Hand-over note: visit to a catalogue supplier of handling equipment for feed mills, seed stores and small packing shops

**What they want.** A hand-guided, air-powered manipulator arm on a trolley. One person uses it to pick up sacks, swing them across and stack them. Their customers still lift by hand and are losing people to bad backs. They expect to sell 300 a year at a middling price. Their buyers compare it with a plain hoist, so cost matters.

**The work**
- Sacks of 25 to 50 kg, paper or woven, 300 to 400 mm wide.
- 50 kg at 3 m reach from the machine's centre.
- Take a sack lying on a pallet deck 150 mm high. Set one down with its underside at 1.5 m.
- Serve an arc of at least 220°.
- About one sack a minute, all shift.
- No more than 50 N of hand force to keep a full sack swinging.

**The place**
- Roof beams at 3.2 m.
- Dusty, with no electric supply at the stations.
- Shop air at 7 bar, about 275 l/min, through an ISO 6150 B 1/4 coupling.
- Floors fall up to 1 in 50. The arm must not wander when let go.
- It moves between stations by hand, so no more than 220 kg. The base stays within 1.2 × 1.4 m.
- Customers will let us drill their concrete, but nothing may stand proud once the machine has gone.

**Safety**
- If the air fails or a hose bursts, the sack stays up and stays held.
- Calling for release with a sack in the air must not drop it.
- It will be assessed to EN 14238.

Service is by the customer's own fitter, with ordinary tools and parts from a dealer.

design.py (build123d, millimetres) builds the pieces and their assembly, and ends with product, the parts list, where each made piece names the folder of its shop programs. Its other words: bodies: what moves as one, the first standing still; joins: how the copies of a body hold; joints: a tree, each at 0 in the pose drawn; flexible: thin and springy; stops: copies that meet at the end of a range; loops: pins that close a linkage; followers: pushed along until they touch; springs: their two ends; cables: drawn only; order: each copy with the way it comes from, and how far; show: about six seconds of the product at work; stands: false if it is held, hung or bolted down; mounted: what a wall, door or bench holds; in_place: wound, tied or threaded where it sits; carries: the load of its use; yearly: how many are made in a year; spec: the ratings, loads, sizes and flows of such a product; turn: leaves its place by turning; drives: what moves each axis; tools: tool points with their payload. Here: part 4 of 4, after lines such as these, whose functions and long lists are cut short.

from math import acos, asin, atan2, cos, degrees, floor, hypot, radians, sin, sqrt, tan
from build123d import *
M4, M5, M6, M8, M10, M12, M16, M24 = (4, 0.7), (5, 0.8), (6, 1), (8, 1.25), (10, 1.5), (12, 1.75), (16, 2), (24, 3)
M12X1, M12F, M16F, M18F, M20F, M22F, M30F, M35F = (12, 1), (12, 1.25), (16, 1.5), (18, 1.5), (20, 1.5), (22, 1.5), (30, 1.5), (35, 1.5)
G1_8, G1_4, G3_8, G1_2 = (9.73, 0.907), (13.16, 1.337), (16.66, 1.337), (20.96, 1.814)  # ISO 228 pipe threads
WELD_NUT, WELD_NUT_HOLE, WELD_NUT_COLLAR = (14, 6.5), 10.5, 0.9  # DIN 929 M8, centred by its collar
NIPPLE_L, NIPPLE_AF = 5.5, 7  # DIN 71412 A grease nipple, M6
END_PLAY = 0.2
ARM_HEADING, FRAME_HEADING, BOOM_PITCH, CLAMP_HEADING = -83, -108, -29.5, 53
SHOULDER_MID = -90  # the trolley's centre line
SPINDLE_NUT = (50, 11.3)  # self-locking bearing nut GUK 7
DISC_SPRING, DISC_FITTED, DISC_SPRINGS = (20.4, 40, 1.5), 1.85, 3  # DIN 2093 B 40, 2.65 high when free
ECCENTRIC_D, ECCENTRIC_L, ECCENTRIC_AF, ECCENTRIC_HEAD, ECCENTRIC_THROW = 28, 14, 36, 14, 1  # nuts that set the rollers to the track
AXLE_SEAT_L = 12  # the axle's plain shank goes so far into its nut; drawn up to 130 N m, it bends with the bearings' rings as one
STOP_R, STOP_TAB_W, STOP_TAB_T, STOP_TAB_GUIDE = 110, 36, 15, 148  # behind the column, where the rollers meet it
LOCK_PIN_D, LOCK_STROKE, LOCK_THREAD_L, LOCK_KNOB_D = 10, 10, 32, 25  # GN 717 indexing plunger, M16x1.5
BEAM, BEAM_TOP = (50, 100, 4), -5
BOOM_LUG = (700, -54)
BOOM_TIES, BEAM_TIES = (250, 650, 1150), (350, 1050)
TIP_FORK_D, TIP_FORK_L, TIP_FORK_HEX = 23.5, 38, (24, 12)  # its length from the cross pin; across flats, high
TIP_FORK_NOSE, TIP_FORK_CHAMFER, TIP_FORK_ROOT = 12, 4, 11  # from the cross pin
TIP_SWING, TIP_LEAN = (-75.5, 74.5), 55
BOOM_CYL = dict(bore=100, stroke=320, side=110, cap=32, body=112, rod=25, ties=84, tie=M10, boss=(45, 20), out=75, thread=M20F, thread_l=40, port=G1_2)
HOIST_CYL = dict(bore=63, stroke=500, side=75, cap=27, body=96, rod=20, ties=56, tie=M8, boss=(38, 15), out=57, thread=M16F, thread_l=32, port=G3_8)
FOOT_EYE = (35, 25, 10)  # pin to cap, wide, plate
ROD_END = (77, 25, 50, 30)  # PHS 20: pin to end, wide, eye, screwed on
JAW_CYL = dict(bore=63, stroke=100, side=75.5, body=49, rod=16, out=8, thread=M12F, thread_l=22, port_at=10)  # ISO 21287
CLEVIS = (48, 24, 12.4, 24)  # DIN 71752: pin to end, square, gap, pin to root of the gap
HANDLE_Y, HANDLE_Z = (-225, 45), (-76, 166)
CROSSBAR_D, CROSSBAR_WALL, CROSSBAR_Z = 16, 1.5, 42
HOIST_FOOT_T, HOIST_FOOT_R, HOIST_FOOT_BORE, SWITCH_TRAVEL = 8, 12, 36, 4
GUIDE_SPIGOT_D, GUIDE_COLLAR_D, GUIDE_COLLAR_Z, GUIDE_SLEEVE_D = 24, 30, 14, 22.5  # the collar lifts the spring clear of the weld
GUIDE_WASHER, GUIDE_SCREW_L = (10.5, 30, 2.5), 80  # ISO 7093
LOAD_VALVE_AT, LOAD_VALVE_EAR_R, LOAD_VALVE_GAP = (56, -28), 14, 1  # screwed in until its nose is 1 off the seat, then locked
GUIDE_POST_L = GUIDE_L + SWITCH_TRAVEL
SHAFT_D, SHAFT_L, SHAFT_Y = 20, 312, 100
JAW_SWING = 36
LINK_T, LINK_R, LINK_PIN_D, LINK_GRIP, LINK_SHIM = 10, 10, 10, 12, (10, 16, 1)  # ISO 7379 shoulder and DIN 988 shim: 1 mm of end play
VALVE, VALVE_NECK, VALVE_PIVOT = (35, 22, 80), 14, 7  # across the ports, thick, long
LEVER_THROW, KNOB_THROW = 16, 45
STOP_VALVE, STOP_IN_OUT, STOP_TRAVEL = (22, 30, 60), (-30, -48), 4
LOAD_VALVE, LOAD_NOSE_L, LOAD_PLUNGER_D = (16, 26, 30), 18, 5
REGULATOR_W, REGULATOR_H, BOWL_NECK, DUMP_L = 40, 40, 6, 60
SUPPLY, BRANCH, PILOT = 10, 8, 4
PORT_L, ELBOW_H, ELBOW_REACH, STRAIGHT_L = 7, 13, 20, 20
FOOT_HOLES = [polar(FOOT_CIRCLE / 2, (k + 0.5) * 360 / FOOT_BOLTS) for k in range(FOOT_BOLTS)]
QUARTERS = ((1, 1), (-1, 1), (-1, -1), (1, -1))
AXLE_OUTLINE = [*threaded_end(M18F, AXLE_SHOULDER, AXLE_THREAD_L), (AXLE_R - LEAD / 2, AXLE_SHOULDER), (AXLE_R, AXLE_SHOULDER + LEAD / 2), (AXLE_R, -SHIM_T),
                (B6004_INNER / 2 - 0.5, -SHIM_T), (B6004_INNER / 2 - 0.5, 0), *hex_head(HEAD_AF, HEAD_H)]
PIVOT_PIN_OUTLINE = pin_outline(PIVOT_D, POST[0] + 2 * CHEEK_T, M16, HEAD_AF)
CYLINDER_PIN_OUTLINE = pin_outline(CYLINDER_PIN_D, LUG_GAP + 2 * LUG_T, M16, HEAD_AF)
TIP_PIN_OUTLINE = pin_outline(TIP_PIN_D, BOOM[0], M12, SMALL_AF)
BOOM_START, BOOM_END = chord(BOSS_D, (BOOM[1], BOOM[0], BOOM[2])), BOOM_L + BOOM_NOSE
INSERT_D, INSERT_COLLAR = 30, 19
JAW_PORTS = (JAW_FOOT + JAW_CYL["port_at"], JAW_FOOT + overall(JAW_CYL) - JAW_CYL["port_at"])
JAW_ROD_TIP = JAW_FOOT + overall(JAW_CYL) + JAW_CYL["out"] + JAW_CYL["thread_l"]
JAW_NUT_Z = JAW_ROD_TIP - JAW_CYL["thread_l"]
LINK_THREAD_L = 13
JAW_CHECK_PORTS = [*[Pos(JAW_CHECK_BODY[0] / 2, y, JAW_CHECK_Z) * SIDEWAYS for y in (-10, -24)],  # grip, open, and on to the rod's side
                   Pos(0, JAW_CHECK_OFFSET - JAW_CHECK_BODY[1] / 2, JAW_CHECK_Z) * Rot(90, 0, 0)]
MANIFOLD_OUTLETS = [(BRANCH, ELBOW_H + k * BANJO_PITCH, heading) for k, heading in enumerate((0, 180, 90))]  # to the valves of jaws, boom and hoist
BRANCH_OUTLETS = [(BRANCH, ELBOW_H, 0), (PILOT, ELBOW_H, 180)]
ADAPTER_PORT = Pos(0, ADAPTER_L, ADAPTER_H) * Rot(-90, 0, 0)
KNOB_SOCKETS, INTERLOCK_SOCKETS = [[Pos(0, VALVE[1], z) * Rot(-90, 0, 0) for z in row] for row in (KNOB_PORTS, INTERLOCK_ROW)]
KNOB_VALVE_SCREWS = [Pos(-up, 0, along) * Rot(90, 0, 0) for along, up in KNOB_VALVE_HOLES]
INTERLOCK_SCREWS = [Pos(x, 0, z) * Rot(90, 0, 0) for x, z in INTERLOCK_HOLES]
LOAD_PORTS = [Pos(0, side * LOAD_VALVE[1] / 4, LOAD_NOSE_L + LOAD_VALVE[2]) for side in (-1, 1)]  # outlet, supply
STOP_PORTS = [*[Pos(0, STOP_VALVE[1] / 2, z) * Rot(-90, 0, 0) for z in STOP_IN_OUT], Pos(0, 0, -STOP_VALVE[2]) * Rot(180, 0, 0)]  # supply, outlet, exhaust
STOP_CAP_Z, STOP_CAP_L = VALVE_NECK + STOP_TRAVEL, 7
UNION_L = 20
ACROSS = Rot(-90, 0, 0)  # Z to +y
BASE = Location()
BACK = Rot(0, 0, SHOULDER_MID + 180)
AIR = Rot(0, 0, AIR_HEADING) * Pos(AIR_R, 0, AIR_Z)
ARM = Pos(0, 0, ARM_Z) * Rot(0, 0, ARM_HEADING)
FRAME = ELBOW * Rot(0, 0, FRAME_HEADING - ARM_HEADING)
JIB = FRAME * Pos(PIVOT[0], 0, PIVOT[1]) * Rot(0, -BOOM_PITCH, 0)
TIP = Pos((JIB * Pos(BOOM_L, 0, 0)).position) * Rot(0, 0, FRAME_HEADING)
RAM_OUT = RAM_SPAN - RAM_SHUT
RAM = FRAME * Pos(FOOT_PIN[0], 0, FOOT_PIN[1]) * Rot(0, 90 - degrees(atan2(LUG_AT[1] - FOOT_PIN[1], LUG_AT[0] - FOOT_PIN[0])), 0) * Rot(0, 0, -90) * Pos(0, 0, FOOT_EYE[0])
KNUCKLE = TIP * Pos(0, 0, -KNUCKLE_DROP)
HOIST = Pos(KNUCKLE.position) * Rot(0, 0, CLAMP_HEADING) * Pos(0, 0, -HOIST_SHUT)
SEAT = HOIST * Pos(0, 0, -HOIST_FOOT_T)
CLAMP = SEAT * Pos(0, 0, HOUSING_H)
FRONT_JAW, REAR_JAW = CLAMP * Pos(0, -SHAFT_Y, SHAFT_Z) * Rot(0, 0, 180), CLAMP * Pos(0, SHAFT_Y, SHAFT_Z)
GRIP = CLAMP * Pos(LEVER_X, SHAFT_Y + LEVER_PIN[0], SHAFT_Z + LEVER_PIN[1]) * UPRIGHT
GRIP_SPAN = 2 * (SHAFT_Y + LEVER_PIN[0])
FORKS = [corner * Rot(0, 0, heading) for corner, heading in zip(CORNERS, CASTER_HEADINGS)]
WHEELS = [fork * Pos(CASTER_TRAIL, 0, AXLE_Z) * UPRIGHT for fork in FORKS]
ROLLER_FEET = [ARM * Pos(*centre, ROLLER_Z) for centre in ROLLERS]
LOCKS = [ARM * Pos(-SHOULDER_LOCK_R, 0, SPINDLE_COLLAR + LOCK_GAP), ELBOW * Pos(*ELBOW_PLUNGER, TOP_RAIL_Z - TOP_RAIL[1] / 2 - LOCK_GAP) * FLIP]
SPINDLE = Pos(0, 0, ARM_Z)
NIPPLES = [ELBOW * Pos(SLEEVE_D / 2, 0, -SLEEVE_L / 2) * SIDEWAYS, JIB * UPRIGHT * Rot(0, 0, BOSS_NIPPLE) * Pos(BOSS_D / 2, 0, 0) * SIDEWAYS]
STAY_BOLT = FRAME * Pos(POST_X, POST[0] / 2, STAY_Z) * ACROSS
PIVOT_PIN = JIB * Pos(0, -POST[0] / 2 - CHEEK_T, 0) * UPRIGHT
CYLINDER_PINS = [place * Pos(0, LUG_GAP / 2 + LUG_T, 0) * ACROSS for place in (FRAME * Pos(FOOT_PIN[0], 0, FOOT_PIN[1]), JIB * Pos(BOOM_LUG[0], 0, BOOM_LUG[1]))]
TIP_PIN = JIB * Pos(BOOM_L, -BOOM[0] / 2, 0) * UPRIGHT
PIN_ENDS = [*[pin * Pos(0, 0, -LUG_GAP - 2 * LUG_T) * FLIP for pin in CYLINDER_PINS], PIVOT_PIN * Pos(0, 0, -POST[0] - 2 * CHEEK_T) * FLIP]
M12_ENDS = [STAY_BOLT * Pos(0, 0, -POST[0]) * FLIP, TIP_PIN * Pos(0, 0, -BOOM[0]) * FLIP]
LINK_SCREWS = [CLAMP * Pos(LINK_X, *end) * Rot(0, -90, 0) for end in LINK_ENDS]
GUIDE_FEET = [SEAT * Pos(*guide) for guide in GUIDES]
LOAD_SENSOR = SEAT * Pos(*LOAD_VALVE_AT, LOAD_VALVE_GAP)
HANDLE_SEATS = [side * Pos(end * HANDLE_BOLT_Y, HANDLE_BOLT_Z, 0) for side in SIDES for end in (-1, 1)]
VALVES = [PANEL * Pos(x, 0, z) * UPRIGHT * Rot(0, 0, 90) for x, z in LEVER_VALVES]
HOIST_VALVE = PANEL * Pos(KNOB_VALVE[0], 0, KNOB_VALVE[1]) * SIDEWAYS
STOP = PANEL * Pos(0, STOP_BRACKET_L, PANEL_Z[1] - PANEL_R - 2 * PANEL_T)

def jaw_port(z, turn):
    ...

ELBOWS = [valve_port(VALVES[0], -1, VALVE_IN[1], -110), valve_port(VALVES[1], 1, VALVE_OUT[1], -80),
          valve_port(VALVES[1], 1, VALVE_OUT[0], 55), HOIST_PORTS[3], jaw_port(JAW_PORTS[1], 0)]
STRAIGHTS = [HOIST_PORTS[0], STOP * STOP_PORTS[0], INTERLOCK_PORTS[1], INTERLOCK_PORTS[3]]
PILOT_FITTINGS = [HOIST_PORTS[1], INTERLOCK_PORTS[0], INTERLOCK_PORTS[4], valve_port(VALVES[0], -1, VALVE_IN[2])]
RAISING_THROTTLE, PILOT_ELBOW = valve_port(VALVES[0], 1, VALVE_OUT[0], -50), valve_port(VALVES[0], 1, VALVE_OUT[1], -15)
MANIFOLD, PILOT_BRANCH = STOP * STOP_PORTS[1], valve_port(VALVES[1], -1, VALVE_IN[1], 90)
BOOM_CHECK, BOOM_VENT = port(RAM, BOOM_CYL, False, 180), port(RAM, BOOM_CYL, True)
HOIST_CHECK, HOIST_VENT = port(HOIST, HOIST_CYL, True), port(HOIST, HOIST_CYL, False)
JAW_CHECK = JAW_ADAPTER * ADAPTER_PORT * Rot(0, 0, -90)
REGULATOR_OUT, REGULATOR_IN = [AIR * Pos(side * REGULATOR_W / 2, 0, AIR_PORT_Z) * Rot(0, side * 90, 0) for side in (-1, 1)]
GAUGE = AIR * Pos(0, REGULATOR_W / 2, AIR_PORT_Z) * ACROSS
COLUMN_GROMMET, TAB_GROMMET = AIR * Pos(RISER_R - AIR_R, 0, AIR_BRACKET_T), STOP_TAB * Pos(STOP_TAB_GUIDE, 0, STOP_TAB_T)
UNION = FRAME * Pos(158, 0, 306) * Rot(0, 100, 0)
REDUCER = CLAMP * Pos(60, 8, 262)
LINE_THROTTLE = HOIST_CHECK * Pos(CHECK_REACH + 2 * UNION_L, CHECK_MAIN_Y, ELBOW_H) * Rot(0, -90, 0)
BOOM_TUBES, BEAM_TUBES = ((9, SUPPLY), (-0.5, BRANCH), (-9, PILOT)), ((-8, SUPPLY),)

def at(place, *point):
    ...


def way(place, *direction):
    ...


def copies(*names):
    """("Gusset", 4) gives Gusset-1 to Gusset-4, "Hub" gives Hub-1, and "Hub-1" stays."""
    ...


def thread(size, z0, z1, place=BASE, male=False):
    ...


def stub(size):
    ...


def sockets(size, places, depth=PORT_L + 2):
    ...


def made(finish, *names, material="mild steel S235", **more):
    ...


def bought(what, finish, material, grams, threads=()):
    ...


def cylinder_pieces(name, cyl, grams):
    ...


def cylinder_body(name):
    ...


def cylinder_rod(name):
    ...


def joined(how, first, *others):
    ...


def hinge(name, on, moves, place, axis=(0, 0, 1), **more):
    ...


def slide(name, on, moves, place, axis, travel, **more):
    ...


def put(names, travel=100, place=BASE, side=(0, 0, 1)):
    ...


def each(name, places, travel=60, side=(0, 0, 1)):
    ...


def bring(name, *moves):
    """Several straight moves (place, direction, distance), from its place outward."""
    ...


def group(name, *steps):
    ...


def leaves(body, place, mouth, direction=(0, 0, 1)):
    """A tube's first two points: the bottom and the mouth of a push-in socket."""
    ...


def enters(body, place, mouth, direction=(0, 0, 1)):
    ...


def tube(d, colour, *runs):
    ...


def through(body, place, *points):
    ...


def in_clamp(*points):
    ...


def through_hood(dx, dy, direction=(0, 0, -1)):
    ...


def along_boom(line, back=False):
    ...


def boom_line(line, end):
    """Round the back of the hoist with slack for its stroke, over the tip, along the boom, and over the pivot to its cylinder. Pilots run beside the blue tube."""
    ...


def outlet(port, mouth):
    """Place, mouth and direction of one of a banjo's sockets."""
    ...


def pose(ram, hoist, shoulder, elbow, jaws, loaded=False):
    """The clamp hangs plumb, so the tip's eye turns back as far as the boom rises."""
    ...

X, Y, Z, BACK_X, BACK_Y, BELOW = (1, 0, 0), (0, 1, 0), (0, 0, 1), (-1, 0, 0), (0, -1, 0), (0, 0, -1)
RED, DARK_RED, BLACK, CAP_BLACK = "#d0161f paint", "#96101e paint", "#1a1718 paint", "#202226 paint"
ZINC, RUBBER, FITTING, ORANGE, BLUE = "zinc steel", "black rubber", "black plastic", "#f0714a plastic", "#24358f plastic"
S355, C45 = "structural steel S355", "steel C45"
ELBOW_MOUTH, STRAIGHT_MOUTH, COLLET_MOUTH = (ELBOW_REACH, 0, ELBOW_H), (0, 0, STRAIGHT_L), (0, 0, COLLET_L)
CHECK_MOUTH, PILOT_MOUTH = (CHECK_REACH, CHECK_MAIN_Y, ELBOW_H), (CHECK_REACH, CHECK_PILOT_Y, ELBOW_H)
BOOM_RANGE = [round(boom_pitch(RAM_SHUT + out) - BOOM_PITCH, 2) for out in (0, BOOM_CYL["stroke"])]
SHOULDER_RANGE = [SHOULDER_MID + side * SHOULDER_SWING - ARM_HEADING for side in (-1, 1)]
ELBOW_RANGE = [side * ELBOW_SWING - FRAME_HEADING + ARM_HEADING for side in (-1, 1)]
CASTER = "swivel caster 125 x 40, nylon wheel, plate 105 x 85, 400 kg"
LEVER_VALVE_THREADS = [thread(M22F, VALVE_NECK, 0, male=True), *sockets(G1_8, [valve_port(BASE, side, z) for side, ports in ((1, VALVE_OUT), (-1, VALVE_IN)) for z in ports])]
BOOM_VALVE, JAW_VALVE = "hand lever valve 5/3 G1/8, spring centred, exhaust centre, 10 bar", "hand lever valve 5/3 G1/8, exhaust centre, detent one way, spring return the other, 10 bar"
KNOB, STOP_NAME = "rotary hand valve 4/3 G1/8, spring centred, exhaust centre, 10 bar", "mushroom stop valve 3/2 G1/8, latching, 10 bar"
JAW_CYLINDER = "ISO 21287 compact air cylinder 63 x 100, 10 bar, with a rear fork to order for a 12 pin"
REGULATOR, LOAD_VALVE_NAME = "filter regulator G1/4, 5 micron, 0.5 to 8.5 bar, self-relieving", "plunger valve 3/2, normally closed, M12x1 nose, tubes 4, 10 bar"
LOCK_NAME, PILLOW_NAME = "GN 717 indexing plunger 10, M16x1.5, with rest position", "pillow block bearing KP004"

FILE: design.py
product = {
    "name": "Pneumatic sack-stacking manipulator on a trolley",
    "yearly": 300,
    "pieces": {
        **made(BLACK, "End rail", "Side rail", "Deck beam", "Deck strut", "Column seat", "Corner plate", "Push post", "Push bar", "Hub lid"),
        **made(RED, "Foot flange", "Column", "Gusset", "Column cap", "Air bracket", "Stop post", "Stop tab", "Stop pad", "Lock tab", "Roller plate", "Post cap",
               "Pivot cheek", "Post lug", "Stay bush", "Boom lug"),
        **made(RED, "Column head", "Spindle", "Hub", "Beam", "Drop post", "Brace", "Elbow sleeve", "Elbow pin", "Top rail", "Post", "Diagonal", "Stay", "Stay boss", "Boom", "Boom boss", material=S355),
        **made(DARK_RED, "Side plate", "Hoist seat", "Hood", "Jaw", "Jaw shaft", "Jaw bead", "Fold bar", "Jaw lever", "Front crank", "Rear crank", "Cross link",
               "Handle loop", "Crossbar", "Handle tab", "Control plate", "Stop bracket"),
        **{name: made(finish, name, material=C45, threads=[thread(size, outline[0][1], outline[3][1], male=True)])[name]
           for name, finish, size, outline in (("Pivot pin", "blackened steel", M16, PIVOT_PIN_OUTLINE), ("Cylinder pin", ZINC, M16, CYLINDER_PIN_OUTLINE),
                                               ("Tip pin", "blackened steel", M12, TIP_PIN_OUTLINE), ("Roller axle", ZINC, M18F, AXLE_OUTLINE))},
        **made(ZINC, "Tip spacer"), **made("steel", "Cone spacer", material=S355),
        **made(ZINC, "Tip eye", material=S355), **made(ZINC, "Tip fork", material=C45, threads=[thread(M16F, -TIP_FORK_L, -TIP_FORK_ROOT)]),
        **made("blackened steel", "Hoist foot", "Guide sleeve"), **made("blackened steel", "Guide post", material=C45), **made("steel", "Load spring", material="spring steel"),
        **made(ZINC, "Eccentric nut", material=C45, threads=[thread(M18F, AXLE_SEAT_L - ECCENTRIC_L, ECCENTRIC_HEAD, Pos(ECCENTRIC_THROW, 0, 0))]),
        **made("#3a2418 plastic", "Friction washer", "Hub lining", material="phenolic laminate"),
        **made("bronze", "Boom bush", material="phosphor bronze"),
        **made(ZINC, "Roller", "Roller spacer", material=C45), **made("blackened steel", "Pivot sleeve", material=C45),
        # Screws that go into tapped holes or weld nuts come with a DIN 267-27 locking patch.
        **{name: {"bought": what} for name, what in {
            "Caster washer": "ISO7089 M10", "Caster bolt": "ISO4017 M10x16", "Foot washer": "ISO7089 M16", "Foot bolt": "ISO4017 M16x35",
            "Lid screw": "ISO4017 M12x20", "Lock nut": "ISO4035 M16x1.5", "Stay bolt": "ISO4017 M12x80", "Large washer": "ISO7089 M24", "Pin washer": "ISO7089 M16",
            "Pin nut": "ISO7040 M16", "Small washer": "ISO7089 M12", "Small nut": "ISO7040 M12", "Foot eye screw": "ISO4762 M10x20", "Rod end nut": "ISO4035 M20x1.5",
            "Guide screw": f"ISO10642 M10x{GUIDE_SCREW_L}", "Guide nut": "ISO7040 M10", "Load valve nut": "ISO4035 M12x1",
            "Tip eye nut": "ISO4035 M16x1.5", "Hoist screw": "ISO10642 M8x20", "Insert screw": "ISO4026 M5x6", "Pillow screw": "ISO4762 M8x20", "Clevis nut": "ISO4035 M12x1.25",
            "Clevis clip": "DIN6799 9", "Handle bolt": "ISO4017 M8x20", "Panel screw": "ISO7045 M4x12", "Roller outer ring": "BEARING 6004", "Roller inner ring": "BEARING 6004"}.items()},
        "Large nut": {"bought": "ISO7040 M24", "finish": "blackened steel"},
        "Wave washer pack": bought("eight nested DIN 42013 wave washers 51 x 61 x 0.5, 1700 N", "blackened steel", "spring steel", 28),
        "Disc spring": bought("DIN 2093 disc spring B 40, 40 x 20.4 x 1.5", "blackened steel", "spring steel", 11), "Lid washer": bought("ISO 7093 washer M12", "blackened steel", "mild steel S235", 22),
        "Lock body": bought(LOCK_NAME, ZINC, "free-cutting steel 11SMnPb30", 40, [thread(M16F, 0, LOCK_THREAD_L, male=True)]), "Lock pin": bought(LOCK_NAME, FITTING, "stainless steel 303", 28),
        "Grease nipple": bought("DIN 71412 A grease nipple M6", ZINC, "free-cutting steel 11SMnPb30", 3, [thread(M6, 0, -NIPPLE_L, male=True)]),
        "Roller washer": bought("EN 14399-6 hardened washer 21 x 37 x 4", "blackened steel", C45, 23),
        "Caster plate": bought(CASTER, ZINC, "mild steel S235", 380), "Caster fork": bought(CASTER, ZINC, "mild steel S235", 360),
        "Caster wheel": bought(CASTER, "#e4dcb8 plastic", "PA6", 330),
        **{f"{name} {part}": bought(f"tapered roller bearing {number}", "steel", "bearing steel 100Cr6", weight)
           for name, number, grams in (("Upper shoulder", 30207, (100, 220)), ("Lower shoulder", 32911, (95, 180)), ("Elbow", 32907, (42, 80))) for part, weight in zip(("cup", "cone"), grams)},
        "Lower hub seal": bought("DIN 3760 lip seal 65 x 80 x 8", RUBBER, "rubber NBR", 20), "Upper hub seal": bought("DIN 3760 lip seal 30 x 72 x 10", RUBBER, "rubber NBR", 35),
        "Elbow seal": bought("DIN 3760 lip seal 45 x 55 x 7", RUBBER, "rubber NBR", 9),
        "Spindle nut": bought("self-locking bearing nut GUK 7, M35x1.5", ZINC, C45, 85, [thread(M35F, 0, SPINDLE_NUT[1])]),
        "Roller shim": bought("DIN 988 supporting washer 20 x 28 x 2", "steel", "spring steel", 5),
        "Buffer": bought("polyurethane buffer sleeve 50 x 45 for a 28 post, 92 Shore A", "#c0181e plastic", "polyurethane rubber", 75),
        **cylinder_pieces("Boom cylinder", BOOM_CYL, (900, 950, 960, 270, 3, 24, 5, 1700, 500, 10, 7)),
        **cylinder_pieces("Hoist", HOIST_CYL, (340, 360, 910, 240, 2, 15, 4, 1470, 170, 6, 4)),
        "Foot eye": bought("single-eye swivel foot for bore 100, its eye 20 x 25 to order", CAP_BLACK, "ductile iron", 950),
        "Rod end": bought("rod end PHS 20, M20x1.5", ZINC, C45, 380, [thread(M20F, -ROD_END[0], ROD_END[3] + 3 - ROD_END[0])]),
        "Plain bush": bought("ISO 3547 wrapped bush 16 x 18 x 20, PTFE-lined", "bronze", "sintered bronze", 8),
        "Guide washer": bought("ISO 7093 washer M10", ZINC, "mild steel S235", 12),
        "Jaw cylinder": bought(JAW_CYLINDER, "aluminium", "aluminium 6063-T6", 1300, sockets(G1_8, [GRIP.inverse() * jaw_port(z, 0) for z in JAW_PORTS])),
        "Jaw cylinder rod": bought(JAW_CYLINDER, "chrome", C45, 340, [thread(M12F, JAW_ROD_TIP, JAW_NUT_Z, male=True)]),
        "Rod clevis": bought("DIN 71752 clevis 12 x 24, M12x1.25", ZINC, "free-cutting steel 11SMnPb30", 125, [thread(M12F, -CLEVIS[0], -CLEVIS[3])]),
        "Clevis pin": bought("clevis pin 12 x 24 with groove", ZINC, "free-cutting steel 11SMnPb30", 30),
        "Link screw": bought("ISO 7379 hexagon socket shoulder screw 10 x 12, M8", "blackened steel", "alloy steel 42CrMo4", 20, [thread(M8, -LINK_GRIP - LINK_THREAD_L, -LINK_GRIP, male=True)]),
        "Link shim": bought("DIN 988 shim 10 x 16 x 1", "steel", "spring steel", 1),
        "Pillow block": bought(PILLOW_NAME, "zinc", "zinc", 130),
        "Pillow insert": bought(PILLOW_NAME, "steel", "bearing steel 100Cr6", 80, [thread(M5, SHAFT_D / 2, INSERT_D / 2 + 1, Pos(0, 0, INSERT_COLLAR - 5) * ACROSS)]),
        "Weld nut": bought("DIN 929 weld nut M8", DARK_RED, "mild steel S235", 5, [thread(M8, -WELD_NUT_COLLAR, WELD_NUT[1])]),
        "Filter regulator": bought(REGULATOR, "aluminium", "aluminium A380", 170, [
            thread(M30F, 14, 0, male=True), thread(M35F, -REGULATOR_H, BOWL_NECK - REGULATOR_H), *sockets(G1_8, [AIR.inverse() * GAUGE]),
            *sockets(G1_4, [AIR.inverse() * place for place in (REGULATOR_IN, REGULATOR_OUT)])]),
        "Filter bowl": bought(REGULATOR, "clear", "PC", 30, [thread(M35F, BOWL_NECK, 0, male=True)]),
        "Regulator nut": bought("panel nut M30x1.5", FITTING, "acetal (POM)", 4, [thread(M30F, 0, 7)]),
        "Gauge": bought("pressure gauge 40, 10 bar, G1/8", "#202226 paint", "steel DC01", 55, stub(G1_8)),
        "Dump valve": bought("lockable shut-off and soft-start dump valve 3/2 G1/4, 10 bar", "aluminium", "aluminium A380", 160, [*stub(G1_4), *sockets(G1_4, [Pos(0, 0, DUMP_L)])]),
        "Coupling plug": bought("ISO 6150 B coupling plug, G1/4", ZINC, C45, 22, stub(G1_4)),
        "Supply fitting": bought("push-in elbow 10, G1/4", FITTING, "PBT-GF30", 20, stub(G1_4)),
        "Column grommet": bought("grommet 16, bore 10.5", RUBBER, "rubber EPDM", 2), "Hood grommet": bought("grommet 34, bore 29", RUBBER, "rubber EPDM", 4),
        "Tab grommet": bought("long grommet 16, bore 10.5", RUBBER, "rubber EPDM", 3),
        "Boom check valve": bought("pilot-operated check valve with flow control and manual bleed, G1/2, tube 8, pilot 4", FITTING, "brass C360", 130, stub(G1_2)),
        "Hoist check valve": bought("pilot-operated check valve with flow control and manual bleed, G3/8, tube 8, pilot 4", FITTING, "brass C360", 90, stub(G3_8)),
        "Jaw check valve": bought("double pilot-operated check valve with manual bleed, G1/8 banjo, tubes 8", "aluminium", "aluminium 6061-T6", 75, stub(G1_8)),
        "Port adapter": bought("elbow G1/8, male and female", "nickel", "brass C360", 28, [*stub(G1_8), *sockets(G1_8, [ADAPTER_PORT])]),
        "Boom vent throttle": bought("exhaust throttle silencer G1/2", "brass", "sintered bronze", 45, stub(G1_2)),
        "Hoist vent throttle": bought("exhaust throttle silencer G3/8", "brass", "sintered bronze", 28, stub(G3_8)),
        "Jaw throttle": bought("exhaust throttle silencer G1/8", "brass", "sintered bronze", 12, stub(G1_8)),
        "Boom valve": bought(BOOM_VALVE, "aluminium", "aluminium A380", 170, LEVER_VALVE_THREADS), "Boom valve lever": bought(BOOM_VALVE, FITTING, "PA6", 15),
        "Jaw valve": bought(JAW_VALVE, "aluminium", "aluminium A380", 170, LEVER_VALVE_THREADS), "Jaw valve lever": bought(JAW_VALVE, FITTING, "PA6", 15),
        "Hoist valve": bought(KNOB, "aluminium", "aluminium A380", 150, [*sockets(G1_8, KNOB_SOCKETS, PORT_L + 1), *sockets(M4, KNOB_VALVE_SCREWS, 11)]),
        "Hoist valve knob": bought(KNOB, FITTING, "PA6", 8),
        "Interlock valve": bought("air-piloted valve 4/2 G1/8, spring return, 10 bar", "aluminium", "aluminium A380", 170,
                                  [*sockets(G1_8, INTERLOCK_SOCKETS, PORT_L + 1), *sockets(M4, INTERLOCK_SCREWS, 11)]),
        "Load valve": bought(LOAD_VALVE_NAME, "aluminium", "aluminium A380", 40, [thread(M12X1, 0, LOAD_NOSE_L, male=True)]),
        "Load valve plunger": bought(LOAD_VALVE_NAME, "nickel", "stainless steel 303", 5),
        "Manifold": bought("push-in triple banjo 8, G1/8", FITTING, "PBT-GF30", 35, stub(G1_8)),
        "Stop valve": bought(STOP_NAME, "aluminium", "aluminium A380", 95, [thread(M22F, VALVE_NECK, 0, male=True), *sockets(G1_8, STOP_PORTS, PORT_L + 1)]),
        "Stop plunger": bought(STOP_NAME, "nickel", "brass C360", 24, [thread(M8, STOP_CAP_Z + STOP_CAP_L, STOP_CAP_Z, male=True)]),
        "Stop button": bought("mushroom cap 40, M8", "#d01818 plastic", "PA6", 12, [thread(M8, 0, STOP_CAP_L + 1)]),
        "Panel nut": bought("panel nut M22x1.5", "nickel", "brass C360", 8, [thread(M22F, 0, 5)]),
        "Elbow fitting": bought("push-in elbow 8, G1/8", FITTING, "PBT-GF30", 12, stub(G1_8)),
        "Straight fitting": bought("push-in fitting 8, G1/8", "nickel", "brass C360", 12, stub(G1_8)),
        "Pilot fitting": bought("push-in fitting 4, G1/8", "nickel", "brass C360", 8, stub(G1_8)),
        "Silencer": bought("flat silencer G1/8", "brass", "sintered bronze", 6, stub(G1_8)),
        "Pilot elbow": bought("push-in elbow 4, G1/8", FITTING, "PBT-GF30", 8, stub(G1_8)),
        "Handle plug": bought("ribbed tube plug 20 x 1.5", "#96101e plastic", "LDPE", 2),
        "Tube union": bought("push-in union 10", FITTING, "PBT-GF30", 10),
        "Tube reducer": bought("push-in reducer 10 to 8", FITTING, "PBT-GF30", 9), "Line throttle": bought("in-line one-way flow control, tube 8", FITTING, "PBT-GF30", 20),
        "Raising throttle": bought("one-way flow control elbow, tube 8, G1/8, slotted needle, metering from thread to tube", FITTING, "PBT-GF30", 22, stub(G1_8)),

        "Pilot branch": bought("push-in branch tee, tubes 8 and 4, G1/8", FITTING, "PBT-GF30", 14, stub(G1_8)),
        "Boom tie": {**bought("cable tie 4.8 x 250", "clear", "PA6", 2), "flexible": True}, "Beam tie": {**bought("cable tie 4.8 x 370", "clear", "PA6", 3), "flexible": True},
    },
    "bodies": {
        "base": copies("Column"),
        **{f"caster {k}": [f"Caster fork-{k}"] for k in range(1, 5)},
        **{f"wheel {k}": [f"Caster wheel-{k}"] for k in range(1, 5)},
        "arm": copies("Hub", "Beam", "Drop post", "Brace", "Roller plate", "Lock tab", "Stop pad", "Elbow sleeve", "Upper shoulder cup", "Lower shoulder cup", "Lower hub seal", "Upper hub seal",
                      ("Roller inner ring", 4), ("Roller spacer", 2), ("Roller shim", 4), ("Roller axle", 2), ("Elbow cup", 2), ("Elbow seal", 2),
                      ("Roller washer", 2), ("Eccentric nut", 2), "Stop post-2", "Buffer-2", ("Lock body", 2), ("Lock nut", 2), "Grease nipple-1", ("Beam tie", 2)),
        "shoulder lock": copies("Lock pin-1"), "elbow lock": copies("Lock pin-2"),
        **{f"roller {k}": [f"Roller-{k}", f"Roller outer ring-{2 * k - 1}", f"Roller outer ring-{2 * k}"] for k in (1, 2)},
        "frame": copies("Elbow pin", "Top rail", "Post", "Post cap", "Diagonal", ("Pivot cheek", 2), ("Post lug", 2), "Stay", "Stay boss", "Stay bush", "Stay bolt", "Large washer", "Large nut",
                        "Friction washer", "Wave washer pack", ("Elbow cone", 2), "Cone spacer", "Pivot pin", "Pivot sleeve", "Pin washer-3", "Pin nut-3",
                        "Cylinder pin-1", "Pin washer-1", "Pin nut-1", "Small washer-1", "Small nut-1", "Tube union"),
        "boom": copies("Boom", "Boom boss", ("Boom bush", 2), ("Boom lug", 2), "Cylinder pin-2", "Pin washer-2", "Pin nut-2", "Tip pin", ("Tip spacer", 2), "Small washer-2",
                       "Small nut-2", "Grease nipple-2", ("Boom tie", 3)),
        "boom barrel": cylinder_body("Boom cylinder") + copies("Foot eye", ("Foot eye screw", 4), "Boom check valve", "Boom vent throttle"),
        "boom rod": cylinder_rod("Boom cylinder") + copies("Rod end", "Rod end nut"),
        "tip eye": copies("Tip eye", "Plain bush-5"),
        "hoist rod": cylinder_rod("Hoist") + copies("Tip fork", "Tip eye nut", "Clevis pin-3", "Clevis clip-3"),
        "hoist barrel": cylinder_body("Hoist") + copies("Hoist check valve", "Hoist vent throttle", "Line throttle", "Hoist foot", ("Hoist screw", 4), ("Guide sleeve", 2), ("Plain bush", 4),
                                                        ("Load spring", 2), "Load valve", "Load valve nut"),
        "load plunger": copies("Load valve plunger"),
        "clamp": copies(
            ("Side plate", 2), "Hoist seat", ("Guide post", 2), ("Guide screw", 2), ("Guide washer", 2), ("Guide nut", 2), "Hood", ("Weld nut", 12), "Hood grommet", ("Pillow block", 4),
            ("Pillow screw", 8), "Handle loop", ("Handle plug", 2), "Crossbar", ("Handle tab", 2), ("Handle bolt", 4), "Control plate", "Boom valve", "Jaw valve", "Hoist valve", "Manifold",
            ("Panel screw", 6), "Stop bracket", "Stop valve", "Interlock valve", ("Panel nut", 3), ("Elbow fitting", 4), ("Straight fitting", 4), ("Pilot fitting", 4), "Pilot elbow",
            "Pilot branch", ("Silencer", 3), ("Jaw throttle", 3), "Raising throttle", "Tube reducer"),
        "front jaw": copies("Jaw-1", "Jaw shaft-1", "Jaw bead-1", "Fold bar-1", "Jaw lever-1", "Front crank", "Link screw-1", "Link shim-1", ("Pillow insert", 2), ("Insert screw", 2)),
        "rear jaw": copies("Jaw-2", "Jaw shaft-2", "Jaw bead-2", "Fold bar-2", "Jaw lever-2", "Rear crank", "Link screw-2", "Link shim-2", "Pillow insert-3", "Pillow insert-4",
                           "Insert screw-3", "Insert screw-4"),
        "cross link": copies("Cross link"),
        "jaw barrel": copies("Jaw cylinder", "Port adapter", "Jaw check valve", "Elbow fitting-5", "Clevis pin-1", "Clevis clip-1"),
        "jaw rod": copies("Jaw cylinder rod", "Clevis nut", "Rod clevis", "Clevis pin-2", "Clevis clip-2"),
        "boom lever": copies("Boom valve lever"), "jaw lever": copies("Jaw valve lever"), "hoist knob": copies("Hoist valve knob"), "stop button": copies("Stop plunger", "Stop button"),
    },
    "joins": [  # MIG fillet welds; the weld nuts are projection-welded. Lip seals are drawn at the sizes of their bores and lands
        *[join for k in (1, 2) for join in joined("weld", f"Side rail-{k}", ("End rail", 2), ("Deck beam", 3))],
        *[[f"Deck strut-{k + 1}", rail, "weld"] for k in range(8) for rail in copies("End rail-1", ("Deck beam", 3), "End rail-2")[k // 2:k // 2 + 2]],
        *joined("weld", "Column seat", "Deck beam-2", "Deck strut-3", "Deck strut-4", "Deck strut-5", "Deck strut-6"),
        *joined("weld", "End rail-1", "Corner plate-3", "Corner plate-4"), *joined("weld", "End rail-2", ("Corner plate", 2), ("Push post", 2)),
        *joined("weld", "Side rail-1", "Corner plate-1", "Corner plate-4"), *joined("weld", "Side rail-2", "Corner plate-2", "Corner plate-3"),
        *joined("weld", "Push bar", ("Push post", 2)),
        *joined("weld", "Column", "Foot flange", ("Gusset", 4), "Column head", "Air bracket"), *joined("weld", "Foot flange", ("Gusset", 4)),
        *joined("weld", "Column head", "Column cap", "Stop tab"), *joined("weld", "Column cap", "Spindle"), *joined("weld", "Hub", "Lock tab"),
        *joined("weld", "Stop tab", "Stop post-1"), *joined("weld", "Stop pad", "Stop post-2"), *[[f"Stop post-{k}", f"Buffer-{k}", "press"] for k in (1, 2)],
        *joined("weld", "Beam", "Hub", "Elbow sleeve", "Drop post", "Stop pad"), *joined("weld", "Drop post", "Brace", "Roller plate"), *joined("weld", "Brace", "Elbow sleeve"),
        *joined("press", "Hub", "Upper shoulder cup", "Lower shoulder cup", "Lower hub seal", "Upper hub seal"), *joined("press", "Elbow sleeve", ("Elbow cup", 2), ("Elbow seal", 2)),
        *joined("press", "Roller-1", ("Roller outer ring", 2)), *joined("press", "Roller-2", "Roller outer ring-3", "Roller outer ring-4"),
        *joined("weld", "Top rail", "Elbow pin", "Post", "Diagonal"), *joined("weld", "Post", "Post cap", "Diagonal", ("Pivot cheek", 2), ("Post lug", 2)),
        *joined("weld", "Stay", "Stay boss", "Stay bush"),
        *joined("weld", "Boom", "Boom boss", ("Boom lug", 2)), *joined("press", "Boom boss", ("Boom bush", 2)),
        *[join for name in ("Boom cylinder", "Hoist") for join in joined("press", f"{name} front cap", f"{name} guide", f"{name} rod seal")],
        *joined("weld", "Hoist foot", ("Guide sleeve", 2)), *[[f"Guide sleeve-{k // 2 + 1}", f"Plain bush-{k + 1}", "press"] for k in range(4)], *joined("press", "Tip eye", "Plain bush-5"),
        *joined("weld", "Hoist seat", ("Side plate", 2)), *joined("weld", "Hood", ("Weld nut", 4)),
        *[[f"Side plate-{k // 2 % 2 + 1}", f"Weld nut-{k + 5}", "weld"] for k in range(8)],
        *[join for k, crank_name in ((1, "Front crank"), (2, "Rear crank")) for join in joined("weld", f"Jaw-{k}", f"Jaw shaft-{k}", f"Jaw bead-{k}", f"Fold bar-{k}", f"Jaw lever-{k}", crank_name)
          + joined("weld", f"Jaw shaft-{k}", f"Jaw lever-{k}", crank_name) + joined("weld", f"Fold bar-{k}", f"Jaw lever-{k}", crank_name)],
        *joined("weld", "Handle loop", "Crossbar", ("Handle tab", 2), "Control plate"), *joined("weld", "Control plate", "Crossbar", "Stop bracket"),
        *joined("press", "Handle loop", ("Handle plug", 2)),
        *joined("tie", "Boom", ("Boom tie", 3)), *joined("tie", "Beam", ("Beam tie", 2)),
    ],
    "joints": [
        hinge("shoulder", "base", "arm", ARM, range=SHOULDER_RANGE, holds_by=["Hub lining-1", "Hub-1"]),  # 30 N m of drag
        hinge("elbow", "arm", "frame", FRAME, range=ELBOW_RANGE, holds_by=["Friction washer-1", "Elbow sleeve-1"]),  # 15 N m of drag
        # For rolling, the plungers lock the arm on the centre line and the elbow folded; for work they are drawn back to their rest positions.
        slide("shoulder lock", "arm", "shoulder lock", LOCKS[0], BELOW, [0, LOCK_STROKE], after={"shoulder": SHOULDER_MID - ARM_HEADING}, holds_by=["Lock pin-1", "Lock body-1"]),
        slide("elbow lock", "arm", "elbow lock", LOCKS[1], BELOW, [0, LOCK_STROKE], after={"elbow": ELBOW_RANGE[0]}, holds_by=["Lock pin-2", "Lock body-2"]),
        hinge("boom", "frame", "boom", JIB, BACK_Y, range=BOOM_RANGE),
        hinge("boom foot", "frame", "boom barrel", RAM * Pos(0, 0, -FOOT_EYE[0]), X),
        slide("boom ram", "boom barrel", "boom rod", RAM, Z, [round(out - RAM_OUT, 2) for out in (0, BOOM_CYL["stroke"])]),
        hinge("tip", "boom", "tip eye", TIP, BACK_Y, range=list(TIP_SWING), holds_by="load"),  # the clamp hangs plumb from these two pins
        hinge("knuckle", "tip eye", "hoist rod", KNUCKLE, X, range=[-TIP_LEAN, TIP_LEAN], holds_by="load"),
        # The clamp turns with the barrel round the piston; only the tubes limit that, to about 170 degrees each way
        {**slide("hoist", "hoist rod", "hoist barrel", HOIST, BELOW, [0, HOIST_CYL["stroke"]]), "type": "turn-slide"},
        slide("load switch", "hoist barrel", "clamp", SEAT, BELOW, [0, SWITCH_TRAVEL]),
        slide("load plunger", "hoist barrel", "load plunger", LOAD_SENSOR, BELOW, [-LOAD_VALVE_GAP, SWITCH_TRAVEL]),  # its spring is inside the valve
        hinge("front jaw", "clamp", "front jaw", FRONT_JAW, BACK_X, range=[0, JAW_SWING]),
        hinge("rear jaw", "clamp", "rear jaw", REAR_JAW, BACK_X, range=[0, JAW_SWING]),
        hinge("link", "front jaw", "cross link", LINK_SCREWS[0]),
        hinge("jaw foot", "rear jaw", "jaw barrel", GRIP, X),
        slide("jaw ram", "jaw barrel", "jaw rod", GRIP, Z, [0, JAW_CYL["stroke"]]),
        *[hinge(f"roller {k + 1}", "arm", f"roller {k + 1}", foot) for k, foot in enumerate(ROLLER_FEET)],
        *[hinge(f"caster {k + 1}", "base", f"caster {k + 1}", fork) for k, fork in enumerate(FORKS)],
        *[hinge(f"wheel {k + 1}", f"caster {k + 1}", f"wheel {k + 1}", wheel) for k, wheel in enumerate(WHEELS)],
        # The boom lever and the hoist knob spring back to their centres. The jaw lever stays at "grip" and springs back from "open". Springs and detents are inside the valves
        hinge("boom lever", "clamp", "boom lever", VALVES[0] * Pos(0, 0, VALVE_PIVOT), X, range=[-LEVER_THROW, LEVER_THROW], holds_by="hand"),
        hinge("jaw lever", "clamp", "jaw lever", VALVES[1] * Pos(0, 0, VALVE_PIVOT), X, range=[-LEVER_THROW, LEVER_THROW], holds_by=["Jaw valve lever-1", "Jaw valve-1"]),
        hinge("hoist knob", "clamp", "hoist knob", HOIST_VALVE * Pos(0, VALVE[1] / 2, 0), range=[-KNOB_THROW, KNOB_THROW], holds_by="hand"),
        slide("stop button", "clamp", "stop button", STOP, BELOW, [0, STOP_TRAVEL], holds_by=["Stop plunger-1", "Stop valve-1"]),
    ],
    "stops": [
        {"joint": "shoulder", "at": SHOULDER_RANGE[0], "between": ["Roller-2", "Buffer-1"]}, {"joint": "shoulder", "at": SHOULDER_RANGE[1], "between": ["Roller-1", "Buffer-1"]},
        *[{"joint": "elbow", "at": end, "between": ["Top rail-1", "Buffer-2"]} for end in ELBOW_RANGE],
        {"joint": "load switch", "at": 0, "between": ["Hoist seat-1", "Hoist foot-1"]}, {"joint": "load switch", "at": SWITCH_TRAVEL, "between": ["Guide washer-1", "Guide sleeve-1"]},
    ],
    "springs": [{"copy": f"Load spring-{k + 1}", "from": ["hoist barrel", at(foot, 0, 0, GUIDE_COLLAR_Z)], "to": ["clamp", at(foot, 0, 0, GUIDE_POST_L)]} for k, foot in enumerate(GUIDE_FEET)],
    "followers": [{"joint": "load plunger", "between": ["Load valve plunger-1", "Hoist seat-1"], "toward": 1}],
    "loops": [
        {"between": ["boom rod", "boom"], "at": at(JIB, BOOM_LUG[0], 0, BOOM_LUG[1]), "axis": way(JIB, *Y)},
        {"between": ["cross link", "rear jaw"], "at": at(LINK_SCREWS[1]), "axis": way(CLAMP, *X)},
        {"between": ["jaw rod", "front jaw"], "at": at(GRIP, 0, 0, GRIP_SPAN), "axis": way(CLAMP, *X)},
    ],
    "drives": [  # rated at 6 bar, peak at the 7 bar of the line; the clamp hangs plumb, so 50 kg asks 3,820 N of the boom cylinder at most
        {"joint": "boom ram", "by": ["Boom cylinder barrel-1", "Boom cylinder rod-1"], "rated": 4710, "peak": 5490, "speed": 80},
        {"joint": "hoist.slide", "by": ["Hoist barrel-1", "Hoist rod-1"], "rated": 1680, "peak": 1960, "speed": 230},
        {"joint": "jaw ram", "by": ["Jaw cylinder-1", "Jaw cylinder rod-1"], "rated": 1870, "peak": 2180, "speed": 150},
    ],
    "tools": [{"on": "Hoist seat-1", "at": at(CLAMP, 0, 0, -340), "payload_kg": 50}],
    # Supply: compressed air only, 7 bar and 275 l/min at the coupling plug, through the lockable dump valve to the filter regulator, set to 6 bar. No electrics.
    # Orange 10: regulator, up the back of the column, a slack loop round the hub, beam, union, boom, reducer. Orange 8: reducer, stop valve, manifold, the three hand valves.
    # Boom and hoist: "up" feeds the blue 8 and the check valve on the cylinder; "down" feeds only that valve's 4 mm pilot. The cylinders' other ports breathe through throttles.
    # The raising throttle on the boom valve and the line throttle at the hoist set the speeds upward; the flow controls in the check valves set them downward.
    # Jaws, orange 8: "grip" feeds the double check valve; "open" reaches it through the interlock. Each line pilots the other's check, so stopped jaws don't run on.
    # So a check valve that holds a load opens only while a hand calls for it, and no tube is teed off behind it: a burst tube, a sinking supply or the stop button leaves load and grip held.
    # Interlock, blue 4: a branch of the jaw valve's supply feeds the load valve, which pilots the interlock while under 12 kg hangs in the jaws. Only then does "open" pass from P to A.
    # With a sack hanging, or a pilot tube burst, "open" passes from P to B instead, and through the centred boom valve's exhaust to the boom's pilot:
    # the boom sinks while the lever is held, until the sack's weight is off the clamp, and then the jaws open.
    # Without air, the bleed buttons on the check valves lower the load and free the jaws; the jaws' button is reached through the hood's top.
    "cables": [
        tube(SUPPLY, ORANGE, leaves("base", REGULATOR_OUT, ELBOW_MOUTH, X), through("base", COLUMN_GROMMET, ((0, 0, 15), Z)),
             through("base", TAB_GROMMET, ((0, 0, -STOP_TAB_T - 10), Z), ((0, 0, 50), Z), ((95, 45, 215), (0.1, 0.2, 1))),
             through("arm", ARM, ((-165, -48, -85), (1, -0.1, 0.5)), ((-30, -60, -38), (1, 0, 0.35)), ((150, -42, 8), (1, 0.2, 0)),
                     *[((x, BEAM_TUBES[0][0], BEAM_TOP + SUPPLY / 2 + END_PLAY), X) for x in BEAM_TIES], ((1150, 5, 25), (0.8, 0.3, 0.5)), ((1180, 75, 125), (0, 0.25, 1))),
             through("frame", FRAME, ((-100, 10, 248), (0.8, -0.1, 0.7))), enters("frame", UNION, (0, 0, -UNION_L), BELOW)),
        tube(SUPPLY, ORANGE, leaves("frame", UNION, (0, 0, UNION_L)), through("boom", JIB, ((0, BOOM_TUBES[0][0], 41), (1, 0, 0.1))), along_boom(BOOM_TUBES[0]),
             through("boom", JIB, ((BOOM_END, BOOM_TUBES[0][0], 42), X), ((1536, 18, 14), (1, 0, -0.45))),
             in_clamp(((-162, -20, 408), (-0.3, 1, -0.35)), ((-150, 100, 404), (0.25, 1, 0.05)), ((-70, 230, 408), (1, 0.4, -0.1)), ((25, 140, 362), (0.4, -1, -0.3)),
                      ((66, 46, 328), (0.1, -1, -0.3))), enters("clamp", REDUCER, (0, 0, UNION_L))),
        tube(BRANCH, ORANGE, leaves("clamp", REDUCER, (0, 0, -UNION_L), BELOW), in_clamp(((50, -18, 170), (-0.3, -0.5, -1)), ((14, -58, 121), (-0.7, -0.7, -0.3))),
             enters("clamp", STRAIGHTS[1], STRAIGHT_MOUTH)),
        *[tube(BRANCH, ORANGE, leaves("clamp", *outlet(MANIFOLD, mouth)), enters("clamp", place, ELBOW_MOUTH, X)) for mouth, place in zip(MANIFOLD_OUTLETS, (PILOT_BRANCH, ELBOWS[0]))],
        tube(BRANCH, ORANGE, leaves("clamp", *outlet(MANIFOLD, MANIFOLD_OUTLETS[2])), in_clamp(((0, -63, 63), BELOW), ((13, -85, 37), (0.5, -0.86, 0))), enters("clamp", ELBOWS[3], ELBOW_MOUTH, X)),
        tube(BRANCH, BLUE, leaves("clamp", RAISING_THROTTLE, ELBOW_MOUTH, X), in_clamp(((-48, -58, 161), Y)), boom_line(BOOM_TUBES[1], enters("boom barrel", BOOM_CHECK, CHECK_MOUTH, X))),
        tube(PILOT, BLUE, leaves("clamp", PILOT_ELBOW, ELBOW_MOUTH, X), boom_line(BOOM_TUBES[2], enters("boom barrel", BOOM_CHECK, PILOT_MOUTH, X))),
        tube(BRANCH, BLUE, leaves("clamp", STRAIGHTS[0], STRAIGHT_MOUTH), in_clamp(((78, -62, 120), Z), ((62, -26, 235), (-0.2, 0.4, 1))), enters("hoist barrel", LINE_THROTTLE, (0, 0, -UNION_L), BELOW)),
        tube(BRANCH, BLUE, leaves("hoist barrel", LINE_THROTTLE, (0, 0, UNION_L)), enters("hoist barrel", HOIST_CHECK, CHECK_MOUTH, X)),
        tube(PILOT, BLUE, leaves("clamp", PILOT_FITTINGS[0], STRAIGHT_MOUTH), in_clamp(((64, -48, 110), (0.1, 0.7, 1)), ((66, 22, 215), (-0.1, 0.1, 1)), ((51, 14, 320), (0, -0.1, 1))),
             enters("hoist barrel", HOIST_CHECK, PILOT_MOUTH, X)),
        tube(BRANCH, ORANGE, leaves("clamp", ELBOWS[1], ELBOW_MOUTH, X), in_clamp(((112, -70, 126), (0, 0.3, -1)), ((78, -40, 45), (-0.3, 0.1, -1))), through_hood(8, 3),
             in_clamp(((80, 10, -48), (0.15, 1, -0.1)), ((48, 98, -44), (-1, 0.25, 0.05))), enters("jaw barrel", JAW_CHECK * JAW_CHECK_PORTS[0], COLLET_MOUTH)),
        tube(BRANCH, ORANGE, leaves("clamp", ELBOWS[2], ELBOW_MOUTH, X), in_clamp(((-6, -58, 148), (-1, 0.2, -0.6))), enters("clamp", STRAIGHTS[2], STRAIGHT_MOUTH)),
        tube(BRANCH, ORANGE, leaves("clamp", STRAIGHTS[3], STRAIGHT_MOUTH), in_clamp(((-28, -68, 72), (0.3, 1, -0.5)), ((12, -48, 52), (1, 0, -0.3)), ((48, -38, 30), (0.6, 0.2, -1))), through_hood(-4, 8),
             in_clamp(((66, 10, -42), (0.15, 1, -0.1)), ((38, 79, -41), (-1, 0.2, 0.05))), enters("jaw barrel", JAW_CHECK * JAW_CHECK_PORTS[1], COLLET_MOUTH)),
        tube(BRANCH, ORANGE, leaves("jaw barrel", JAW_CHECK * JAW_CHECK_PORTS[2], COLLET_MOUTH), enters("jaw barrel", ELBOWS[4], ELBOW_MOUTH, X)),
        tube(PILOT, BLUE, leaves("clamp", *outlet(PILOT_BRANCH, BRANCH_OUTLETS[1])), in_clamp(((96, -84, 84), (0, 0.5, -1)), ((72, -54, 35), (-0.4, 0.3, -1))), through_hood(2, -8),
             enters("hoist barrel", LOAD_SENSOR * LOAD_PORTS[1], COLLET_MOUTH)),
        tube(PILOT, BLUE, leaves("hoist barrel", LOAD_SENSOR * LOAD_PORTS[0], COLLET_MOUTH), through_hood(-7, -5, Z), in_clamp(((42, -54, 55), (-0.5, 0, 1)), ((-10, -43, 84), (-1, 0, 0.5)), ((-48, -62, 124), (0, -1, 0.6))),
             enters("clamp", PILOT_FITTINGS[1], STRAIGHT_MOUTH)),
        tube(PILOT, BLUE, leaves("clamp", PILOT_FITTINGS[2], STRAIGHT_MOUTH), in_clamp(((-52, -78, 62), BACK_X)), enters("clamp", PILOT_FITTINGS[3], STRAIGHT_MOUTH)),
    ],
    "order": [  # each weldment is welded, bored and painted before its bearings, seals and plastics go in; the steps run on without that break
        put("End rail-1"), put([("Side rail", 2)], 100, side=Y), put("End rail-2", side=Y), put([("Deck beam", 3)]), put([("Deck strut", 8)]), put("Column seat"),
        put([("Corner plate", 4)], side=BELOW), put([("Push post", 2)]), put("Push bar"),
        *[put([f"Caster plate-{k}", f"Caster fork-{k}", f"Caster wheel-{k}"], 30, side=BELOW) for k in range(1, 5)],
        *[bring(f"Caster {part}-{k + 1}", (BASE, BELOW, 18), (BASE, (QUARTERS[k % 4][0], 0, 0), 60), (BASE, BELOW, 120)) for k in range(16) for part in ("washer", "bolt")],
        group("spindle", put("Spindle"), put("Column cap", 60, side=BELOW)),
        group("column", put("Foot flange"), put("Column"), put([("Gusset", 4)]), put("Column head", 30), put("@spindle", 60), put("Air bracket", 50, AIR, X),
              put("Stop tab", 50, BACK, X), put("Stop post-1", 30)),
        put("@column"), *[bring(f"Foot {part}-{k + 1}", (BASE, Z, 40), (BASE, (*hole, 0), 150), (BASE, Z, 1700)) for k, hole in enumerate(FOOT_HOLES) for part in ("washer", "bolt")],
        put("Column grommet", 15), put("Tab grommet", 25),
        group("air set", put(["Filter regulator", "Filter bowl"]), put("Gauge", 20, GAUGE), put("Dump valve", 20, REGULATOR_IN), put("Coupling plug", 20, REGULATOR_IN),
              put("Supply fitting", 20, REGULATOR_OUT)),
        bring("@air set", (AIR, BELOW, 60), (AIR, BACK_Y, 700)), put("Regulator nut", 60), put("Buffer-1", 60),
        *[group(f"roller {k}", put(f"Roller-{k}"), put([f"Roller outer ring-{2 * k - 1}", f"Roller inner ring-{2 * k - 1}"], 20, side=BELOW), put(f"Roller spacer-{k}", 50),
                put([f"Roller outer ring-{2 * k}", f"Roller inner ring-{2 * k}"], 20)) for k in (1, 2)],
        *[group(f"lock {k + 1}", put([f"Lock body-{k + 1}", f"Lock pin-{k + 1}"]), put(f"Lock nut-{k + 1}", 40, place, BELOW)) for k, place in enumerate(LOCKS)],
        group("arm", put("Beam"), put("Hub", 60, ARM, BACK_X), put("Elbow sleeve", 60, ARM, X), put("Drop post", side=BELOW), put("Brace", 150, side=BELOW),
              put("Roller plate", side=BELOW), put("Lock tab", 40, ARM, BACK_X), put("Stop pad", 40), put("Stop post-2", 30),
              put("Upper shoulder cup", 60), put(["Lower shoulder cup", "Lower shoulder cone"], 40, side=BELOW), put("Lower hub seal", 20, side=BELOW),
              put([("Eccentric nut", 2)], 30, side=BELOW), put([("Roller washer", 2)], 20), put(["Roller shim-3", "Roller shim-4"], 20), put([("Roller shim", 2)], 20),
              put(["@roller 1", "@roller 2"], 60), put([("Roller axle", 2)], 80),
              put(["Elbow cup-1", "Elbow cone-1"], 40), put("Elbow seal-1", 20), put("Cone spacer", 140, side=BELOW), put(["Elbow cup-2", "Elbow cone-2"], 40, side=BELOW), put("Elbow seal-2", 20, side=BELOW),
              put("Buffer-2", 60), put("Grease nipple-1", 15, NIPPLES[0]), *[put(f"@lock {k + 1}", 40, place) for k, place in enumerate(LOCKS)]),
        put("@arm", 500), put("Upper shoulder cone", 70), put("Spindle nut", 50), put("Upper hub seal", 40),
        put("Hub lining", 30), put("Hub lid", 30), *each("Disc spring", [SPINDLE] * DISC_SPRINGS, 20), put("Lid washer", 10), put("Lid screw", 30),
        group("frame", put("Post"), put("Top rail", 40, FRAME, BACK_X), put("Elbow pin", 40, FRAME, BACK_X), put("Diagonal", 60), put("Post cap", 20),
              put("Pivot cheek-1", 20, FRAME, Y), put("Pivot cheek-2", 20, FRAME, BACK_Y), put([("Post lug", 2)], 20, FRAME, X)),
        put("@frame", 280),
        group("bare stay", put("Stay"), put("Stay boss", 40, FRAME, BACK_X), put("Stay bush", 60, FRAME, Y)),
        group("stay", put("@bare stay"), put("Wave washer pack", 30), put("Friction washer", 30)),
        put("@stay", 130, side=BELOW), put("Large washer", 50, side=BELOW), put("Large nut", 50, side=BELOW),
        put("Stay bolt", 90, STAY_BOLT), put("Small washer-1", 30, M12_ENDS[0]), put("Small nut-1", 30, M12_ENDS[0]),
        group("boom", put("Boom"), put("Boom boss", 40, JIB, BACK_X), put([("Boom lug", 2)], 20, JIB, BELOW), put("Boom bush-1", 30, JIB, Y), put("Boom bush-2", 30, JIB, BACK_Y),
              put("Grease nipple-2", 15, NIPPLES[1]), put("Pivot sleeve", 70, JIB, Y)),
        put("@boom", 80, JIB, X), put("Pivot pin", 110, PIVOT_PIN), put("Pin washer-3", 30, PIN_ENDS[2]), put("Pin nut-3", 30, PIN_ENDS[2]),
        group("boom cylinder", put(cylinder_body("Boom cylinder") + cylinder_rod("Boom cylinder")), put("Foot eye", 20, RAM, BELOW), put([("Foot eye screw", 4)], 30, RAM, BELOW),
              put("Rod end nut", 50, RAM), put("Rod end", 40, RAM), put("Boom check valve", 20, BOOM_CHECK), put("Boom vent throttle", 20, BOOM_VENT)),
        put("@boom cylinder", 100, side=BELOW), *each("Cylinder pin", CYLINDER_PINS, 80), *each("Pin washer", PIN_ENDS[:2], 30), *each("Pin nut", PIN_ENDS[:2], 30),
        *[group(f"jaw {k}", put(f"Jaw-{k}"), put(f"Jaw shaft-{k}", 30, side=BELOW), put(f"Jaw bead-{k}", 30, place, BACK_Y), put(f"Fold bar-{k}", 30, place, BACK_Y),
                put(f"Jaw lever-{k}", 150, CLAMP, BACK_X), put(crank_name, 150, CLAMP, X), put([f"Pillow block-{2 * k - 1}", f"Pillow insert-{2 * k - 1}"], 50, CLAMP, BACK_X),
                put([f"Pillow block-{2 * k}", f"Pillow insert-{2 * k}"], 50, CLAMP, X), put([f"Insert screw-{2 * k - 1}", f"Insert screw-{2 * k}"], 15))
          for k, place, crank_name in ((1, FRONT_JAW, "Front crank"), (2, REAR_JAW, "Rear crank"))],
        group("linked jaw", put("@jaw 2"), put(["Link shim-2", "Cross link"], 250, CLAMP, BACK_Y), bring("Link screw-2", (CLAMP, BACK_X, 30), (CLAMP, BACK_Y, 250))),
        group("jaw check", put("Port adapter"), put("Jaw check valve", 20)),
        group("jaw cylinder", put(["Jaw cylinder", "Jaw cylinder rod"]), put("Clevis nut", 30, GRIP), put("Rod clevis", 30, GRIP), put(["@jaw check", "Elbow fitting-5"], 20, GRIP, X)),
        group("hoist foot", put("Hoist foot"), put([("Guide sleeve", 2)], 20), put(["Plain bush-1", "Plain bush-3"], 30, side=BELOW), put(["Plain bush-2", "Plain bush-4"], 30)),
        group("load valve", put(["Load valve", "Load valve plunger"]), put("Load valve nut", 20, side=BELOW)),
        group("hoist", put(cylinder_body("Hoist") + cylinder_rod("Hoist")), put("@hoist foot", 60, side=BELOW), put([("Hoist screw", 4)], 30, side=BELOW), put("@load valve", 20),
              put("Hoist vent throttle", 15, HOIST_VENT)),
        group("tip eye", put("Tip eye"), put("Plain bush-5", 30, TIP, Y)),
        group("bare hood", put("Hood"), *each("Weld nut", HANDLE_SEATS, 15)),
        group("hood", put("@bare hood"), put("Hood grommet", 15)),
        group("boom valve", put(["Boom valve", "Boom valve lever"]), put(["Silencer-1", "Pilot fitting-4"], 15, side=BELOW), put("Elbow fitting-1", 15, side=BELOW),
              put(["Raising throttle", "Pilot elbow"], 15)),
        group("jaw valve", put(["Jaw valve", "Jaw valve lever"]), put([("Jaw throttle", 2)], 15, side=BELOW), put("Pilot branch", 15, side=BELOW), put(["Elbow fitting-2", "Elbow fitting-3"], 15)),
        group("bare handle", put("Handle loop"), {**put("Crossbar", 30, CLAMP, BACK_Y), "turn": {"at": at(CLAMP, 0, HANDLE_Y[0], CROSSBAR_Z), "axis": way(CLAMP, *Y), "angle": 22}},
              put("Handle tab-1", 20, CLAMP, X), put("Handle tab-2", 20, CLAMP, BACK_X),
              put("Control plate", 40, CLAMP, Y), put("Stop bracket", 20, CLAMP, Y)),
        group("hoist valve", put(["Hoist valve", "Hoist valve knob"]), put(["Straight fitting-1", "Silencer-2"], 20, CLAMP, Y), put(["Pilot fitting-1", "Elbow fitting-4"], 20, CLAMP, Y)),
        group("interlock", put("Interlock valve"), put(["Straight fitting-3", "Straight fitting-4", "Pilot fitting-2", "Pilot fitting-3", "Jaw throttle-3"], 20, CLAMP, Y)),
        group("stop valve", put(["Stop valve", "Stop plunger"]), put(["Straight fitting-2", "Manifold"], 20, CLAMP, Y), put("Silencer-3", 20, side=BELOW)),
        group("handle", put("@bare handle"), put([("Handle plug", 2)], 20, CLAMP, Y), put("@stop valve", 140, side=BELOW), put("Panel nut-3", 40), put("Stop button", 20),
              put("@hoist valve", 120, CLAMP, X), put("@interlock", 100, CLAMP, BACK_X), put([("Panel screw", 6)], 20, CLAMP, BACK_Y),
              put(["@boom valve", "@jaw valve"], 100, CLAMP, Y), put([("Panel nut", 2)], 70, CLAMP, BACK_Y)),
        group("housing", put("Side plate-1"), put("Hoist seat", 20, side=BELOW), put("Side plate-2", 50, CLAMP, X), put([f"Weld nut-{k}" for k in range(5, 13)], 20, side=BELOW)),
        group("clamp", put("@housing"), put("@jaw 1", 320), put("@linked jaw", 320), put([("Pillow screw", 8)], 200),
              put("Link shim-1", 200), bring("Link screw-1", (CLAMP, BACK_X, 30), (CLAMP, Z, 200)),
              put("@hoist", 200), put([("Guide post", 2)], 60), put([("Guide screw", 2)], 90, side=BELOW), put([("Load spring", 2)], 70), put([("Guide washer", 2)], 30), put([("Guide nut", 2)], 30),
              bring("@jaw cylinder", (CLAMP, Z, 120), (CLAMP, BACK_X, 150)), put([("Clevis pin", 2)], 40, CLAMP, X), put([("Clevis clip", 2)], 20),
              put("@hood", 720), put("@handle", 300, CLAMP, BACK_Y), *each("Handle bolt", HANDLE_SEATS, 30, BELOW), put("Hoist check valve", 20, HOIST_CHECK),
              put("Tip eye nut", 40), put("Tip fork", 30), put("@tip eye", 30), put("Clevis pin-3", 40, TIP, X), put("Clevis clip-3", 15, side=BELOW)),
        put("@clamp", 60, side=BELOW), put([("Tip spacer", 2)], 50, JIB, X), put("Tip pin", 70, TIP_PIN), put("Small washer-2", 30, M12_ENDS[1]), put("Small nut-2", 30, M12_ENDS[1]),
        put("Tube union", 40), put("Tube reducer", 60, CLAMP, X), put("Line throttle", 60, CLAMP, X),
        {"put": copies(("Boom tie", 3), ("Beam tie", 2)), "in_place": "tied"},
    ],
    "show": [
        {"move": pose(0, 450, 0, 0, 0), "seconds": 1},
        {"move": pose(0, 450, 0, 0, 90), "seconds": 0.6},
        {"move": pose(220, 0, 0, 0, 90, loaded=True), "seconds": 1.5},
        {"move": {**pose(220, 0, 75, 60, 90, loaded=True), "hoist.turn": 90}, "seconds": 1.6},
        {"move": pose(120, 300, 75, 60, 90), "seconds": 1},
        {"move": pose(120, 300, 75, 60, 0), "seconds": 0.6},
    ],
    "carries": [{"on": ["Jaw bead-1", "Jaw bead-2"], "newtons": 490}],
    # It rolls on its casters empty, folded and locked, and stops over four M16 sockets that lie flush in the site's floor. Before it is unfolded, a stud is screwed down
    # through each ear, with a washer and a nut under and over it: these level the deck, unload the casters and take up to 3 kN each. They are left out
    "stands": False,
    "mounted": copies(("Corner plate", 4)),
    "spec": {
        "grams": 160000,
        "work": [{"drive": "boom ram", "by": "fluid", "out": "boom", "travel": 50, "newtons": 690000, "rated": 4710}],  # the sack's moment on the level boom, N mm
        "loads": [*[{"in": name, "bar": 7} for name in copies("Boom cylinder barrel", "Hoist barrel", "Jaw cylinder")],
                  {"joint": "shoulder", "newton_metres": 405}, {"joint": "elbow", "newton_metres": 515}],  # 300 N by hand against each stop
        "flows": [{"of": "air", "bar": 7, "in": at(REGULATOR_IN, 0, 0, DUMP_L + 26), "out": at(REGULATOR_OUT, ELBOW_REACH - 2, 0, ELBOW_H), "bore": 5}],
    },
}
